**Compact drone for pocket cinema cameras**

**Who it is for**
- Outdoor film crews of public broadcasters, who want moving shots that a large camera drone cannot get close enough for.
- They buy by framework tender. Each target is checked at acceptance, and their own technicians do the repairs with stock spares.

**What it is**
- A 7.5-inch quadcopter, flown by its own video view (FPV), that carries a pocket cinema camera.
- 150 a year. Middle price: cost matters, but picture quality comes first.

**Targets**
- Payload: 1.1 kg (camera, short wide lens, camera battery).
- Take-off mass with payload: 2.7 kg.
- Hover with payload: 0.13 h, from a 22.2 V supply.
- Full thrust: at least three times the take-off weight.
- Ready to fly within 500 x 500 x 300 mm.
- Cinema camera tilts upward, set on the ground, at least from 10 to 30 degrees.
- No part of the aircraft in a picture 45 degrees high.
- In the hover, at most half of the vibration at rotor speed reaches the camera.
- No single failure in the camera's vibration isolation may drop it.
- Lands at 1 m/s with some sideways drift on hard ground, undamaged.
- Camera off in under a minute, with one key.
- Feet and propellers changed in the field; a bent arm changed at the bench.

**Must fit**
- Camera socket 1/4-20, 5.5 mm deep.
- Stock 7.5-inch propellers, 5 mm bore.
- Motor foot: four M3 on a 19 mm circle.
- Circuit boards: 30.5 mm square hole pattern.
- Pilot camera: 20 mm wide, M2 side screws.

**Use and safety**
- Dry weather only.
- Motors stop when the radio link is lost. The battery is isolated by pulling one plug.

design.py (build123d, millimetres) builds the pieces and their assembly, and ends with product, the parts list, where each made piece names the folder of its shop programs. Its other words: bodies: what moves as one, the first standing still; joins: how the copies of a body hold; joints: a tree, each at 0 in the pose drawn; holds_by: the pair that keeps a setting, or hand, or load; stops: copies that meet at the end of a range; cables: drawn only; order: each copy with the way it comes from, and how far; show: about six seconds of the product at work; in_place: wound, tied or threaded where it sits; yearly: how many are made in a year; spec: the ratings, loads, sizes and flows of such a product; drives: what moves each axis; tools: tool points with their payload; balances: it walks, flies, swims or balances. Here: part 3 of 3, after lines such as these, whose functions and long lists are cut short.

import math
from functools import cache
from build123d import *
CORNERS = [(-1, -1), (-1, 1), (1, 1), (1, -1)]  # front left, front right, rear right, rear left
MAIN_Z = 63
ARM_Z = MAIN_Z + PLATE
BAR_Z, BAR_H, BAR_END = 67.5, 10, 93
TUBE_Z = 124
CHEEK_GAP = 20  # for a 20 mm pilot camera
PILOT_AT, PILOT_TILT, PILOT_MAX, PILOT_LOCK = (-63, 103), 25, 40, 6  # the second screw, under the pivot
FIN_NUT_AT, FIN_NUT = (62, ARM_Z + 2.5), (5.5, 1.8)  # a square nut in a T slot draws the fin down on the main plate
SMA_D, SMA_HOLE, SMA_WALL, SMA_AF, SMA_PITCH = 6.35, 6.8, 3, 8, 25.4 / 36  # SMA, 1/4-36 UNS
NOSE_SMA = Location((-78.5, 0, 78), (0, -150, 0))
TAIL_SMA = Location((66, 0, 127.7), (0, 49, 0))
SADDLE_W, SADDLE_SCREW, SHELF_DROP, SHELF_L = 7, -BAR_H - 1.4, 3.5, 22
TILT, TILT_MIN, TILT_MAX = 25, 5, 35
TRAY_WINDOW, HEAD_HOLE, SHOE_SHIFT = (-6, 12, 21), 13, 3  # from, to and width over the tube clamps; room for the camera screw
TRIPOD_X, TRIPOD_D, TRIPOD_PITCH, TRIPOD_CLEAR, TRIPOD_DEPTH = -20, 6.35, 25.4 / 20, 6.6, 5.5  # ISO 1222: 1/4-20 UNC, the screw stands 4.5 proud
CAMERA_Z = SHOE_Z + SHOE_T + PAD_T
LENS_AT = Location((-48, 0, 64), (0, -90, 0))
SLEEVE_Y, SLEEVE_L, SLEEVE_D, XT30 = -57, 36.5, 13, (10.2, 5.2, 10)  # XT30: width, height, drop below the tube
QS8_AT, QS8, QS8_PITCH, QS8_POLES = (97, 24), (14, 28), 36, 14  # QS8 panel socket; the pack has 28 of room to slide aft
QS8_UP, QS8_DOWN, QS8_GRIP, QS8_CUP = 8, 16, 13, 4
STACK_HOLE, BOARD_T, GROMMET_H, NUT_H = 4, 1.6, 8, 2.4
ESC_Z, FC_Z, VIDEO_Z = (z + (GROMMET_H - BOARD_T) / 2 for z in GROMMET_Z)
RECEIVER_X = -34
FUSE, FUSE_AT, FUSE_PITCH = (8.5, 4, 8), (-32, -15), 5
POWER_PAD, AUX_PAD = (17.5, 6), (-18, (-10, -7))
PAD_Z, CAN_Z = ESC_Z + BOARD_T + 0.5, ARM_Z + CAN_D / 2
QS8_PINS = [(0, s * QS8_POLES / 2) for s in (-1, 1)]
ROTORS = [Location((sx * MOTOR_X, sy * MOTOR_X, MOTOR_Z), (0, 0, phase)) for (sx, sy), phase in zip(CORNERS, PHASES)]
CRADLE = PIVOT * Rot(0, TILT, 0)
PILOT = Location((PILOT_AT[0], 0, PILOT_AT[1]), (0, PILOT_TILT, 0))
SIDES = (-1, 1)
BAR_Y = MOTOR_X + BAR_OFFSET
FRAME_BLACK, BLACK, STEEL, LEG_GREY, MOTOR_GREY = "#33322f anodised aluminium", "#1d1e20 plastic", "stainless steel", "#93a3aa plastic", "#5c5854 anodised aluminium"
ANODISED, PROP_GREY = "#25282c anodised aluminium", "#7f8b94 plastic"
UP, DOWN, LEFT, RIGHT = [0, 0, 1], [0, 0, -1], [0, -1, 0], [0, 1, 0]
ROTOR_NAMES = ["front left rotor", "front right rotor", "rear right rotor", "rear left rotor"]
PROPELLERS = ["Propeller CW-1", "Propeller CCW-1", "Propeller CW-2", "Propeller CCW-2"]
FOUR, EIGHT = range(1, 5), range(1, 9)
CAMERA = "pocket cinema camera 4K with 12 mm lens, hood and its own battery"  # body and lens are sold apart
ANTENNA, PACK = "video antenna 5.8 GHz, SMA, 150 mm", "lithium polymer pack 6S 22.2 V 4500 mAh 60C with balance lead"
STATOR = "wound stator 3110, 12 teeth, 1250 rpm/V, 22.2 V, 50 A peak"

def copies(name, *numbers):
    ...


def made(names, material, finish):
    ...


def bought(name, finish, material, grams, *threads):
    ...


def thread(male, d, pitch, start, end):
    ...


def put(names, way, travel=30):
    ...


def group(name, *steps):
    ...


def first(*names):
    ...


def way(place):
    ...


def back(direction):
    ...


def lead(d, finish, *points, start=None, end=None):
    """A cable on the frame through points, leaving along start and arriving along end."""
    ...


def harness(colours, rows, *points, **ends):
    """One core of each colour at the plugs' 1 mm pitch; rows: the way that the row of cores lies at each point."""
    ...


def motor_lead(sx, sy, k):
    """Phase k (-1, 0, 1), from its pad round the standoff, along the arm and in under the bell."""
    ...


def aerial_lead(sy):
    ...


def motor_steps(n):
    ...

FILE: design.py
def bracket_steps(n, inward):
    return group(f"bracket {n}", first(f"Tilt bracket-{n}"), put(f"Pivot bush-{n}", inward))


CRADLE_UP, NOSE_WAY, TAIL_WAY = way(CRADLE), way(NOSE_SMA), way(TAIL_SMA)
PLUG_Z, FUSE_TOP = FC_Z + BOARD_T + 1.5, ARM_Z + FUSE[2] + 2
CUP_TOP, CUP_FOOT = MAIN_Z + QS8_UP + QS8_CUP, MAIN_Z - QS8_DOWN - QS8_GRIP
CUPS = [(QS8_AT[0], QS8_AT[1] + y) for _, y in QS8_PINS]
CAMERA_PARTS = ["Cinema camera-1", "Camera audio socket-1", "Camera power socket-1", "Camera video socket-1", "Lens mount-1", "Lens-1", "Lens glass-1"]
THREAD_LOCKED = [
    *((f"{screw}-{k}", f"Motor base-{(k + 1) // 2}") for k in EIGHT for screw in ("Motor screw", "Leg screw")),
    *((f"{screw}-{n}", f"{nut}-{n}") for n in FOUR for screw, nut in (("Shaft screw", "Motor shaft"), ("Inner arm screw", "Standoff"), ("Deck screw", "Standoff"),
                                                                    ("Outer arm screw", "Press nut"), ("Stack screw", "Stack nut"))),
    *((f"{screw}-{n}", f"Tilt bracket-{n}") for n in (1, 2) for screw in ("Damper screw", "Outrigger screw")),
    *((f"{screw}-{n}", f"{nut}-{n}") for n in (1, 2) for screw, nut in (("Foot screw", "Tube clamp"), ("Pinch screw", "Tube clamp"), ("End screw", "Tube insert"))),
    ("Foot screw-3", "Lock post-1"), ("Foot screw-4", "Lock post-1"), ("Cross bolt-1", "Cross nut-1"), ("Fin foot screw-1", "Fin nut-1"),
]

product = {
    "name": "7.5-inch FPV cinema quadcopter",
    "yearly": 150,
    "balances": True,
    "pieces": {
        **made(["Arm", "Side truss", "Brace", "Motor seat"], "aluminium 7075-T6", FRAME_BLACK),
        **made(["Main plate", "Front clamp plate", "Rear clamp plate", "Battery plate", "Tail fin", "Nose cheek", "Deck"], "aluminium 6061-T6", FRAME_BLACK),
        **made(["Standoff", "Hanger", "Leg sleeve", "Cross tube", "Tube end", "End washer", "Tube clamp", "Lock post", "Lock spacer", "Quadrant", "Tilt bracket",
                "Cradle spacer", "Damper post", "Outrigger post", "Plate clamp", "Clamp jaw", "Camera plate"], "aluminium 6061-T6", ANODISED),
        **made(["Motor base", "Bell"], "aluminium 7075-T6", MOTOR_GREY),
        **made(["Motor shaft"], "stainless steel 303", STEEL),
        **made(["Tube insert"], "aluminium 6061-T6", "aluminium"),
        **made(["Pivot bush"], "acetal (POM)", BLACK),
        **made(["Damper"], "silicone", "black rubber"),
        **made(["Camera pad", "Battery pad"], "rubber", "black rubber"),
        **made(["Leg cap"], "PETG", LEG_GREY),
        **made(["Leg cone"], "TPU", LEG_GREY),
        **made(["Nose holder", "Tail holder", "Aerial clip", "Socket holder", "Satellite holder"], "PETG", "#2c3138 plastic"),
        **made(["Flight controller"], "FR4", BLACK),
        "Propeller CW": bought("three-blade propeller 7.5 x 3.7, clockwise, 5 mm bore", PROP_GREY, "PC", 8.5),
        "Propeller CCW": bought("three-blade propeller 7.5 x 3.7, anticlockwise, 5 mm bore", PROP_GREY, "PC", 8.5),
        "Stator": bought(STATOR, "steel", "electrical steel M270-35A", 22),
        "Winding": bought(STATOR, "copper", "copper", 16),
        "Rotor ring": bought("rotor ring 3110 with 14 neodymium magnets", "#5c5854 paint", "mild steel S235", 22),
        "Balance putty": bought("two-part balancing putty", "#3b6fb5 plastic", "epoxy", 0.02),
        "Bearing outer ring": {"bought": "BEARING 685"},
        "Bearing inner ring": {"bought": "BEARING 685"},
        "Shaft O-ring": {"bought": "ORING 5x1"},
        "Shaft washer": {"bought": "ISO7089 M3"},
        "Shaft screw": {"bought": "ISO7380 M3x6"},
        "Propeller nut": bought("flanged locknut DIN 6926 M5", "zinc steel", "bolt steel 23MnB4", 1.9, thread(False, 5, 0.8, [0, 0, 0], [0, 0, 7])),
        "Motor washer": {"bought": "ISO7089 M3"},
        "Motor screw": {"bought": "ISO4762 M3x16"},
        "Leg screw": {"bought": "ISO4762 M3x20"},
        "Leg bolt": {"bought": "ISO4017 M4x16"},
        "Leg insert": {"bought": "INSERT M4x8"},
        "Press nut": {"bought": "CLINCH M3"},
        "Inner arm screw": {"bought": "ISO7380 M3x16"},
        "Outer arm screw": {"bought": "ISO7380 M3x22"},
        "Stack screw": {"bought": "ISO7380 M3x35"},
        "Stack nut": {"bought": "ISO4032 M3"},
        "Stack locknut": {"bought": "ISO10511 M3"},
        "Pilot camera screw": {"bought": "ISO4762 M2x6"},
        "Friction washer": {"bought": "NYLON M2"},
        "Holder screw": {"bought": "TAPPING 2.2x9.5"},
        "Sleeve screw": {"bought": "TAPPING 2.2x9.5"},
        "Saddle screw": {"bought": "TAPPING 2.2x9.5"},
        "Nose screw": {"bought": "TAPPING 2.2x9.5"},
        "Fin screw": {"bought": "TAPPING 2.2x8"},
        "Fin foot screw": {"bought": "ISO7380 M3x8"},
        "Fin nut": bought("square nut DIN 562 M3", "zinc steel", "mild steel S235", 0.3, thread(False, 3, 0.5, [0, 0, 0], [0, 0, FIN_NUT[1]])),
        "Deck screw": {"bought": "ISO7380 M3x8"},
        "Foot screw": {"bought": "ISO7380 M3x8"},
        "Pinch screw": {"bought": "ISO7380 M3x20"},
        "Lock washer": {"bought": "ISO7089 M4"},
        "Lock screw": {"bought": "ISO4762 M4x25", "finish": "zinc steel"},
        "End screw": {"bought": "ISO7380 M3x16", "finish": STEEL},
        "Cross bolt": {"bought": "ISO4762 M3x40"},
        "Cross nut": {"bought": "ISO4032 M3"},
        "Damper screw": {"bought": "ISO7380 M3x16"},
        "Outrigger screw": {"bought": "ISO7380 M3x30"},
        "Jaw screw": {"bought": "ISO4762 M4x16"},
        "Catch pin": bought("ball-detent pin 5 x 25", STEEL, "stainless steel 304", 7),
        "Socket screw": {"bought": "ISO7380 M2.5x6"},
        "Camera screw": bought("camera screw 1/4-20 x 3/8", STEEL, "stainless steel 304", 4, thread(True, TRIPOD_D, TRIPOD_PITCH, [0, 0, 0], [0, 0, -9.5])),
        "Grommet": bought("silicone board grommet M3 x 8", "#4a4c50 rubber", "silicone", 0.2),
        "Speed controller": bought("four-channel speed controller 60 A, 3 to 6 cells, 25.2 V, with current sensor", BLACK, "FR4", 18),
        "Capacitor": bought("low-ESR electrolytic capacitor 680 uF 35 V", "#8a8a88 plastic", "aluminium", 3),
        "Accessory fuse": bought("radial fuse 5 A 125 V, 8.5 x 4 x 8", "#6b3f2f plastic", "PA6", 0.6),
        "Harness socket": bought("JST SH 8-way socket with plug", "white plastic", "PA6", 0.3),
        "Video unit socket": bought("JST SH 6-way socket with plug", "white plastic", "PA6", 0.3),
        "Serial socket": bought("JST SH 4-way socket with plug", "white plastic", "PA6", 0.2),
        "Video unit": bought("digital video transmitter 5.8 GHz, 7.4 to 26.4 V, 9 W, with heat sink", ANODISED, "aluminium", 28),
        "Receiver": bought("diversity radio receiver 900 MHz, 5 V 0.1 A", BLACK, "FR4", 3),
        "Aerial": bought("T dipole aerial 900 MHz", BLACK, "TPE", 3.5),
        "Satellite module": bought("satellite receiver with patch aerial, 5 V 0.05 A", "#c9c6bd plastic", "FR4", 7),
        "Pilot camera": bought("pilot camera 20 mm, fed by the video transmitter", BLACK, "aluminium", 9,
                               *[thread(False, 2, 0.4, [0, s * CHEEK_GAP / 2, z], [0, s * (CHEEK_GAP / 2 - 4), z]) for s in SIDES for z in (0, -PILOT_LOCK)]),
        "Antenna jack": bought("SMA bulkhead jack with pigtail", "gold", "brass", 3, thread(True, SMA_D, SMA_PITCH, [0, 0, -SMA_WALL], [0, 0, 8])),
        "Jack nut": bought("SMA nut 1/4-36", "gold", "brass", 0.4, thread(False, SMA_D, SMA_PITCH, [0, 0, 0], [0, 0, 2])),
        "Antenna plug": bought(ANTENNA, "gold", "brass", 3, thread(False, SMA_D, SMA_PITCH, [0, 0, 3], [0, 0, 8])),
        "Nose antenna": bought(ANTENNA, BLACK, "copper", 5),
        "Tail antenna": bought(ANTENNA, BLACK, "copper", 3),
        "Antenna cap": bought(ANTENNA, "#4fd8e6 plastic", "PC", 4),
        "Accessory socket": bought("XT30 socket 15 A", "#c9a53c plastic", "PA6", 1.2),
        "Battery socket": bought("QS8 panel socket, 110 A steady, 300 A in bursts", BLACK, "PA6", 20, *[thread(False, 2.5, 0.45, [0, s * QS8_PITCH / 2, 0], [0, s * QS8_PITCH / 2, -4]) for s in SIDES]),
        "Battery plug": bought("QS8-S anti-spark plug, 110 A steady, 300 A in bursts", BLACK, "PA6", 16),
        "Battery": bought(PACK, "#1c1b1a plastic", "lithium polymer", 690),
        "Balance lead": bought(PACK, BLACK, "PVC", 2),
        "Balance plug": bought(PACK, "white plastic", "PA6", 1),
        "Strap": bought("hook-and-loop battery strap 15 x 280", "#77736c fabric", "fabric", 5),
        **{name: bought("cable tie 2.5 x 100", BLACK, "PA6", 0.2) for name in ("Cable tie", "Clip tie", "Capacitor tie")},
        "Cinema camera": bought(CAMERA, "#24272c plastic", "PC", 715, thread(False, TRIPOD_D, TRIPOD_PITCH, [TRIPOD_X, 0, CAMERA_Z], [TRIPOD_X, 0, CAMERA_Z + TRIPOD_DEPTH])),
        "Camera audio socket": bought(CAMERA, STEEL, "brass", 1),
        "Camera power socket": bought(CAMERA, STEEL, "brass", 0.4),
        "Camera video socket": bought(CAMERA, STEEL, "brass", 0.3),
        "Lens mount": bought(CAMERA, "chrome", "brass", 40),
        "Lens": bought(CAMERA, "#18181a paint", "aluminium", 245),
        "Lens glass": bought(CAMERA, "#5a2a44 plastic", "glass", 10),
    },
    "bodies": {
        "frame": [],
        **{name: [*(f"{piece}-{n}" for piece in ("Bell", "Rotor ring", "Balance putty", "Motor shaft", "Shaft O-ring", "Shaft washer", "Shaft screw", "Propeller nut")),
                  *copies("Bearing inner ring", 2 * n - 1, 2 * n), prop] for n, name, prop in zip(FOUR, ROTOR_NAMES, PROPELLERS)},
        # Clamp, plate and camera float on the dampers; they move with the cradle as one body
        "cradle": ["Quadrant-1", "Cross bolt-1", "Cross nut-1", "Plate clamp-1", "Clamp jaw-1", "Jaw screw-1", "Catch pin-1", "Camera plate-1", "Camera pad-1", "Camera screw-1",
                   *CAMERA_PARTS, *copies("Damper", *FOUR), *copies("End washer", 3, 4, 5, 6),
                   *(f"{piece}-{n}" for piece in ("Tilt bracket", "Pivot bush", "Cradle spacer", "Damper post", "Outrigger post", "Damper screw", "Outrigger screw") for n in (1, 2))],
        "pilot camera": ["Pilot camera-1", *copies("Friction washer", *FOUR), *copies("Pilot camera screw", *FOUR)],
    },
    "joins": [
        *[[screw, nut, "glue"] for screw, nut in THREAD_LOCKED],
        *[[f"{a}-{n}", f"{b}-{n}", how] for n in FOUR for a, b, how in
          (("Stator", "Motor base", "glue"), ("Rotor ring", "Bell", "glue"), ("Balance putty", "Rotor ring", "glue"), ("Motor shaft", "Bell", "press"), ("Leg insert", "Leg cone", "press"))],
        *[[f"Bearing outer ring-{k}", f"Motor base-{(k + 1) // 2}", "glue"] for k in EIGHT],
        *[[f"Press nut-{n}", "Front clamp plate-1" if n < 3 else "Rear clamp plate-1", "press"] for n in FOUR],
        *[join for n in (1, 2) for join in ([f"Tube insert-{n}", "Cross tube-1", "glue"], [f"Tube clamp-{n}", "Cross tube-1", "clamp"], [f"Pivot bush-{n}", f"Tilt bracket-{n}", "press"],
                                            [f"Clip tie-{n}", f"Arm-{n}", "tie"], [f"Clip tie-{n}", f"Aerial clip-{n}", "tie"], [f"Aerial-{n}", f"Aerial clip-{n}", "snap"],
                                            [f"Cable tie-{n}", f"Arm-{n + 2}", "tie"], [f"Strap-{n}", "Battery-1", "tie"], [f"Strap-{n}", "Battery plate-1", "tie"])],
        *[[socket, "Flight controller-1", "solder"] for socket in ("Harness socket-1", "Video unit socket-1", "Serial socket-1", "Serial socket-2")],
        ["Capacitor-1", "Speed controller-1", "solder"],
        *[["Capacitor tie-1", held, "tie"] for held in ("Capacitor-1", "Main plate-1")],
        # Receiver, fuse, satellite module and pads are stuck on with double-sided tape
        ["Receiver-1", "Main plate-1", "glue"],
        ["Accessory fuse-1", "Main plate-1", "glue"],
        ["Satellite module-1", "Satellite holder-1", "glue"],
        ["Battery pad-1", "Battery plate-1", "glue"],
        ["Camera pad-1", "Camera plate-1", "glue"],
        ["Catch pin-1", "Plate clamp-1", "snap"],  # held by its sprung ball and pulled by hand
        ["Satellite holder-1", "Brace-2", "clamp"],
        ["Socket holder-1", "Cross tube-1", "clamp"],
        ["Accessory socket-1", "Socket holder-1", "glue"],
        ["Battery plug-1", "Battery socket-1", "press"],  # held by its sprung contacts and pulled by hand
    ],
    "joints": [
        *[{"name": name, "type": "hinge", "on": "frame", "moves": name, "at": list(place.position), "axis": UP} for name, place in zip(ROTOR_NAMES, ROTORS)],
        {"name": "tilt", "type": "hinge", "on": "frame", "moves": "cradle", "at": [0, 0, TUBE_Z], "axis": RIGHT, "range": [TILT_MIN - TILT, TILT_MAX - TILT],
         "holds_by": ["Quadrant-1", "Lock post-1"]},
        {"name": "pilot tilt", "type": "hinge", "on": "frame", "moves": "pilot camera", "at": list(PILOT.position), "axis": RIGHT, "range": [-PILOT_TILT, PILOT_MAX - PILOT_TILT],
         "holds_by": ["Pilot camera-1", "Nose cheek-1"]},
    ],
    "stops": [*({"joint": "tilt", "at": end - TILT, "between": ["Quadrant-1", "Lock screw-1"]} for end in (TILT_MIN, TILT_MAX)),
              *({"joint": "pilot tilt", "at": end - PILOT_TILT, "between": ["Pilot camera screw-2", "Nose cheek-1"]} for end in (0, PILOT_MAX))],
    "drives": [{"joint": name, "by": [f"Stator-{n}", f"Rotor ring-{n}"], "rated": 0.2, "peak": 0.38, "speed": 132000} for n, name in zip(FOUR, ROTOR_NAMES)],
    "tools": [{"on": "Camera plate-1", "at": list((CRADLE * Pos(TRIPOD_X, 0, LENS_AT.position.Z)).position), "payload_kg": 1.1}],
    # Battery rail: 22.2 V (25.2 V full); pack (270 A), QS8 plug and two 10 AWG leads to the speed controller and its capacitor.
    #   The pack gives 30 A in the hover, 76 A with all four drives at their rated torque (16,200 rpm), and 200 A for the seconds of a full-throttle climb.
    #   Like any flight pack it has no fuse or cut-off, which would drop the craft: the flight controller watches its voltage, and the charger each cell.
    #   Each motor: one 60 A channel of the speed controller, three 18 AWG leads; the back-EMF is its encoder, the controller its brake.
    #   Accessory socket: two 20 AWG leads from the speed controller's pads, 3 A, through a 5 A fuse.
    #   Flight controller: eight-way harness with supply, current signal, telemetry and four motor commands, 0.7 A, through a 2 A fuse on its board.
    # 9 V rail, 1 A, from the flight controller: video unit, six cores, two each for plus and minus; it feeds the pilot camera by its own cable, and both antennas by pigtails.
    # 5 V rail, 0.3 A, on the flight controller. Through a diode each, it or USB, which has a TVS array at its socket, feeds the 4.5 V rail.
    # 4.5 V rail, 0.3 A: receiver and satellite module, a four-way lead each with the same pin-out, and the 3.3 V regulator for processor and gyro.
    # Stop: the radio's arming switch or loss of the link cuts all four drives; pulling the battery plug isolates the craft.
    "cables": [
        *[motor_lead(sx, sy, k) for sx, sy in CORNERS for k in (-1, 0, 1)],
        lead(5.2, "#b8322a plastic", (62, -29, 40), (79, -29, 36), (92, -18, 23), (96, 3, 20), (*CUPS[0], CUP_FOOT), start=(1, 0, 0), end=(0, 0.4, 1)),
        lead(5.2, "black rubber", (62, -23, 33), (74, -20, 30), (85, -4, 19), (93, 18, 18), (*CUPS[1], CUP_FOOT), start=(1, 0, 0), end=(0.1, 0.3, 1)),
        lead(5.2, "black rubber", (*CUPS[0], CUP_TOP), (80, 16, 88), (53, 11, 85), (37, 1, 81), (POWER_PAD[0] + 2, -7.5, PAD_Z + 2.5), start=(-0.6, 0, 1), end=(-1, -0.2, -0.2)),  # plus, sleeved
        lead(5.2, "black rubber", (*CUPS[1], CUP_TOP), (80, 29, 88), (53, 22, 85), (36, 12, 79), (POWER_PAD[0] + 2, 7.5, PAD_Z + 2.5), start=(-0.6, 0, 1), end=(-1, -0.2, -0.1)),
        lead(2.2, "#b8322a plastic", (-2.5, SLEEVE_Y + 13, 114), (-4, -38, 113), (-11, -28, 102), (-27, -22, 89), (FUSE_AT[0] - FUSE_PITCH / 2, FUSE_AT[1], FUSE_TOP), start=RIGHT, end=DOWN),
        lead(1.6, "#b8322a plastic", (FUSE_AT[0] + FUSE_PITCH / 2, FUSE_AT[1], FUSE_TOP), (-24.5, -12.5, 79), (AUX_PAD[0] - 1, AUX_PAD[1][0], PAD_Z + 0.8), start=(0.4, 0.2, 1), end=(0.5, 0.2, -1)),
        lead(2.2, "black rubber", (2.5, SLEEVE_Y + 13, 114), (2, -38, 113), (-6, -25, 103), (-23, -20, 94), (-30, -10, 82), (AUX_PAD[0] - 1, AUX_PAD[1][1], PAD_Z + 1), start=RIGHT, end=(1, 0, 0)),
        *harness(["red", "black", *["white"] * 6], [LEFT] * 3, (-21, 0, ESC_Z + BOARD_T + 1.5), (-26, 0, PLUG_Z - 4), (-21, 0, PLUG_Z), start=(-1, 0, 0), end=(1, 0, 0)),
        *harness(["red", "red", "black", "black", "white", "grey"], [RIGHT] * 3, (21, -5, PLUG_Z), (26, -5, PLUG_Z + 4), (21, -5, PLUG_Z + GROMMET_H), start=(1, 0, 0), end=(-1, 0, 0)),
        *harness(["red", "black", "grey", "grey"], [RIGHT] * 5, (21, 5.5, PLUG_Z), (34, 5.5, 89), (52, 5.5, 90), (76, 5.5, 79), (BAR_Y - SHELF_L, 3, BAR_Z + BAR_H - SHELF_DROP + 1.5), start=(1, 0, 0), end=(1, 0, 0)),
        *harness(["grey", "grey", "black", "red"], [(1, 0, 0), RIGHT, (-0.7, 0.7, 0), (-1, 0, 0), (-1, 0, 0)], (0, 21, PLUG_Z), (-8, 28, PLUG_Z), (-22, 22, 82), (-30, 13, 76), (RECEIVER_X + 1, 5, ARM_Z + 4), start=RIGHT, end=DOWN),
        *[aerial_lead(s) for s in SIDES],
        lead(1.2, "black rubber", (-15, 8, VIDEO_Z + 4), (-40, 7, 88), (-66, 1, 88), tuple((NOSE_SMA * Pos(0, 0, -SMA_WALL - 6)).position), start=(-1, 0, 0), end=NOSE_WAY),
        lead(1.2, "black rubber", (15, 3, VIDEO_Z + 5), (32, 2, 100), (46, 0, 115), tuple((TAIL_SMA * Pos(0, 0, -SMA_WALL - 6)).position), start=(1, 0, 0), end=TAIL_WAY),
        {"d": 1.6, "finish": "black rubber", "through": [["frame", [-15, -7, VIDEO_Z + 4], [-1, 0, 0]], ["frame", [-34, -6, 89], [-1, 0, 0]],
                                                         ["pilot camera", list((PILOT * Pos(9, -4, -3)).position), list(-Plane(PILOT).x_dir)]]},
    ],
    "order": [
        *[step for n in FOUR for step in motor_steps(n)],
        *[group(f"aerial {n}", first(f"Aerial clip-{n}"), put(f"Aerial-{n}", DOWN)) for n in (1, 2)],
        group("front clamp", first("Front clamp plate-1"), put(copies("Press nut", 1, 2), UP)),
        group("rear clamp", first("Rear clamp plate-1"), put(copies("Press nut", 3, 4), UP)),
        group("battery plate", first("Battery plate-1"), put("Battery pad-1", DOWN)),
        group("speed controller", first("Speed controller-1"), put(copies("Grommet", 1, 2, 3, 4), UP), put("Capacitor-1", UP)),
        group("flight controller", first("Flight controller-1"), put(["Harness socket-1", "Video unit socket-1", *copies("Serial socket", 1, 2)], UP), put(copies("Grommet", 5, 6, 7, 8), UP)),
        group("video unit", first("Video unit-1"), put(copies("Grommet", 9, 10, 11, 12), UP)),
        group("nose", first("Nose holder-1"), put("Antenna jack-1", back(NOSE_WAY)), put("Jack nut-1", NOSE_WAY), put("Nose cheek-1", LEFT), put("Holder screw-1", LEFT),
              put("Pilot camera-1", RIGHT), put(copies("Friction washer", 1, 2), LEFT), put(copies("Pilot camera screw", 1, 2), LEFT), put("Nose cheek-2", RIGHT),
              put(copies("Friction washer", 3, 4), RIGHT), put(["Holder screw-2", *copies("Pilot camera screw", 3, 4)], RIGHT)),
        group("tail", first("Tail holder-1"), {"put": ["Antenna jack-2"], "path": [[-11.5 * v for v in TAIL_WAY], [0, -30, 0]]}, put("Jack nut-2", TAIL_WAY)),
        bracket_steps(1, RIGHT),
        bracket_steps(2, LEFT),
        group("cradle", first("Cross tube-1"), put("Tube insert-1", LEFT), put("Tube insert-2", RIGHT), put("Quadrant-1", LEFT, 130),
              *[put(piece, side, 130) for n, side in ((1, LEFT), (2, RIGHT)) for piece in (f"Tube clamp-{n}", f"Cradle spacer-{n}", f"@bracket {n}")],
              put("Cross bolt-1", LEFT, 50), put("Cross nut-1", RIGHT)),
        group("deck", first("Deck-1"), put("Lock post-1", UP), put("@cradle", UP, 40), put(copies("Foot screw", *FOUR), DOWN), put(copies("Pinch screw", 1, 2), DOWN),
              put("Lock spacer-1", LEFT), put("Lock washer-1", LEFT), put("Lock screw-1", LEFT),
              put("Socket holder-1", LEFT, 100), put("Sleeve screw-1", [-1, 0, 0]), put("Accessory socket-1", LEFT), put("Tube end-1", LEFT), put("Tube end-2", RIGHT)),
        group("plate clamp", first("Plate clamp-1"), put(copies("Damper", 1, 2), LEFT), put(copies("Damper", 3, 4), RIGHT),
              put(["Damper post-1", "Outrigger post-1"], RIGHT, 12), put(["Damper post-2", "Outrigger post-2"], LEFT, 12)),
        group("camera", first("Camera plate-1"), put("Camera pad-1", CRADLE_UP), put(CAMERA_PARTS, CRADLE_UP),
              put("Camera screw-1", back(CRADLE_UP))),
        group("fin", first("Tail fin-1"), put("Fin nut-1", LEFT)),
        first("Main plate-1"),
        put(copies("Stack screw", *FOUR), DOWN, 40),
        put(copies("Stack nut", *FOUR), UP, 40),
        put("Battery socket-1", DOWN),
        put(copies("Socket screw", 1, 2), UP),
        put(["Receiver-1", "Accessory fuse-1"], UP),
        put([*copies("Arm", *FOUR), "@fin"], UP),
        put(["@front clamp", "@rear clamp"], UP, 50),
        put([*copies("Inner arm screw", *FOUR), "Fin foot screw-1"], DOWN),
        put(copies("Standoff", *FOUR), UP),
        put(copies("Hanger", *FOUR), DOWN),
        put("@battery plate", DOWN),
        put(copies("Outer arm screw", *FOUR), DOWN),
        put([*copies("Side truss", 1, 2), *copies("Brace", 1, 2)], UP),
        put(copies("Motor seat", *FOUR), UP),
        put([f"@motor {n}" for n in FOUR], UP),
        put(copies("Motor washer", *EIGHT), DOWN),
        put(copies("Motor screw", *EIGHT), DOWN),
        put([f"@cap {n}" for n in FOUR], DOWN),
        put(copies("Leg sleeve", *EIGHT), DOWN),
        put(copies("Leg screw", *EIGHT), DOWN),
        put([f"@cone {n}" for n in FOUR], DOWN),
        put("@speed controller", UP, 50),
        put(["@aerial 1", "@aerial 2"], DOWN),
        {"put": [*copies("Clip tie", 1, 2), *copies("Cable tie", 1, 2), "Capacitor tie-1"], "in_place": "tied"},
        put("@flight controller", UP, 50),
        put("@video unit", UP, 50),
        put(copies("Stack locknut", *FOUR), UP),
        put("Satellite holder-1", UP),
        put("Saddle screw-1", [1, 0, 0]),
        put("Satellite module-1", UP),
        put(["@nose", "@tail"], UP),
        put("Nose screw-1", DOWN),
        put("Fin screw-1", LEFT),
        put("@deck", UP),
        put(copies("Deck screw", *FOUR), UP),
        *[put(f"{piece}-{n}", side) for n, side in ((1, LEFT), (2, RIGHT)) for piece in ("End washer", "End screw")],
        put("@plate clamp", CRADLE_UP),
        *[put(pieces, side) for n, side in ((1, LEFT), (2, RIGHT)) for pieces in (copies("End washer", 2 * n + 1, 2 * n + 2), [f"Damper screw-{n}", f"Outrigger screw-{n}"])],
        {"put": ["@camera"], "path": [[0, SHOE_SHIFT, 0], [30 * v for v in CRADLE_UP]]},
        put("Clamp jaw-1", RIGHT),
        put("Jaw screw-1", RIGHT),
        put("Catch pin-1", back(way(CRADLE * Rot(0, 90, 0))), 35),
        put(["Antenna plug-1", "Nose antenna-1", "Antenna cap-1"], NOSE_WAY, 10),
        put(["Antenna plug-2", "Tail antenna-1", "Antenna cap-2"], TAIL_WAY, 10),
        put(["Battery-1", "Balance lead-1", "Balance plug-1"], DOWN),
        {"put": copies("Strap", 1, 2), "in_place": "threaded"},
        put("Battery plug-1", DOWN),
        put(PROPELLERS, UP),
        put(copies("Propeller nut", *FOUR), UP),
    ],
    "show": [
        {"move": {"tilt": TILT_MIN - TILT, "pilot tilt": -20}, "seconds": 1},
        {"move": {"tilt": TILT_MAX - TILT, "pilot tilt": 10}, "seconds": 1},
        {"move": {"tilt": 0, "pilot tilt": 0}, "seconds": 0.6},
        {"move": {name: turn * 2880 for name, turn in zip(ROTOR_NAMES, (-1, 1, -1, 1))}, "seconds": 3.6, "steady": True},
    ],
    "spec": {"grams": 2700, "volts": 22.2, "watts": 660, "run_hours": 0.13,
             "mates": [["Motor base-1", "PCD 19"], ["Flight controller-1", "holes 30.5"], ["Camera screw-1", "1/4-20"]],
             # full thrust on a front and a rear motor; a leg's share of a landing at 1 m/s, with drift; the camera's weight at 4 g on the tilt lock
             "loads": [*({"on": f"Motor base-{n}", "newtons": 27, "way": UP} for n in (1, 4)), {"on": "Leg cone-1", "newtons": 175, "way": [0.23, 0, 0.97]}, {"joint": "tilt", "newton_metres": 3}]},
}
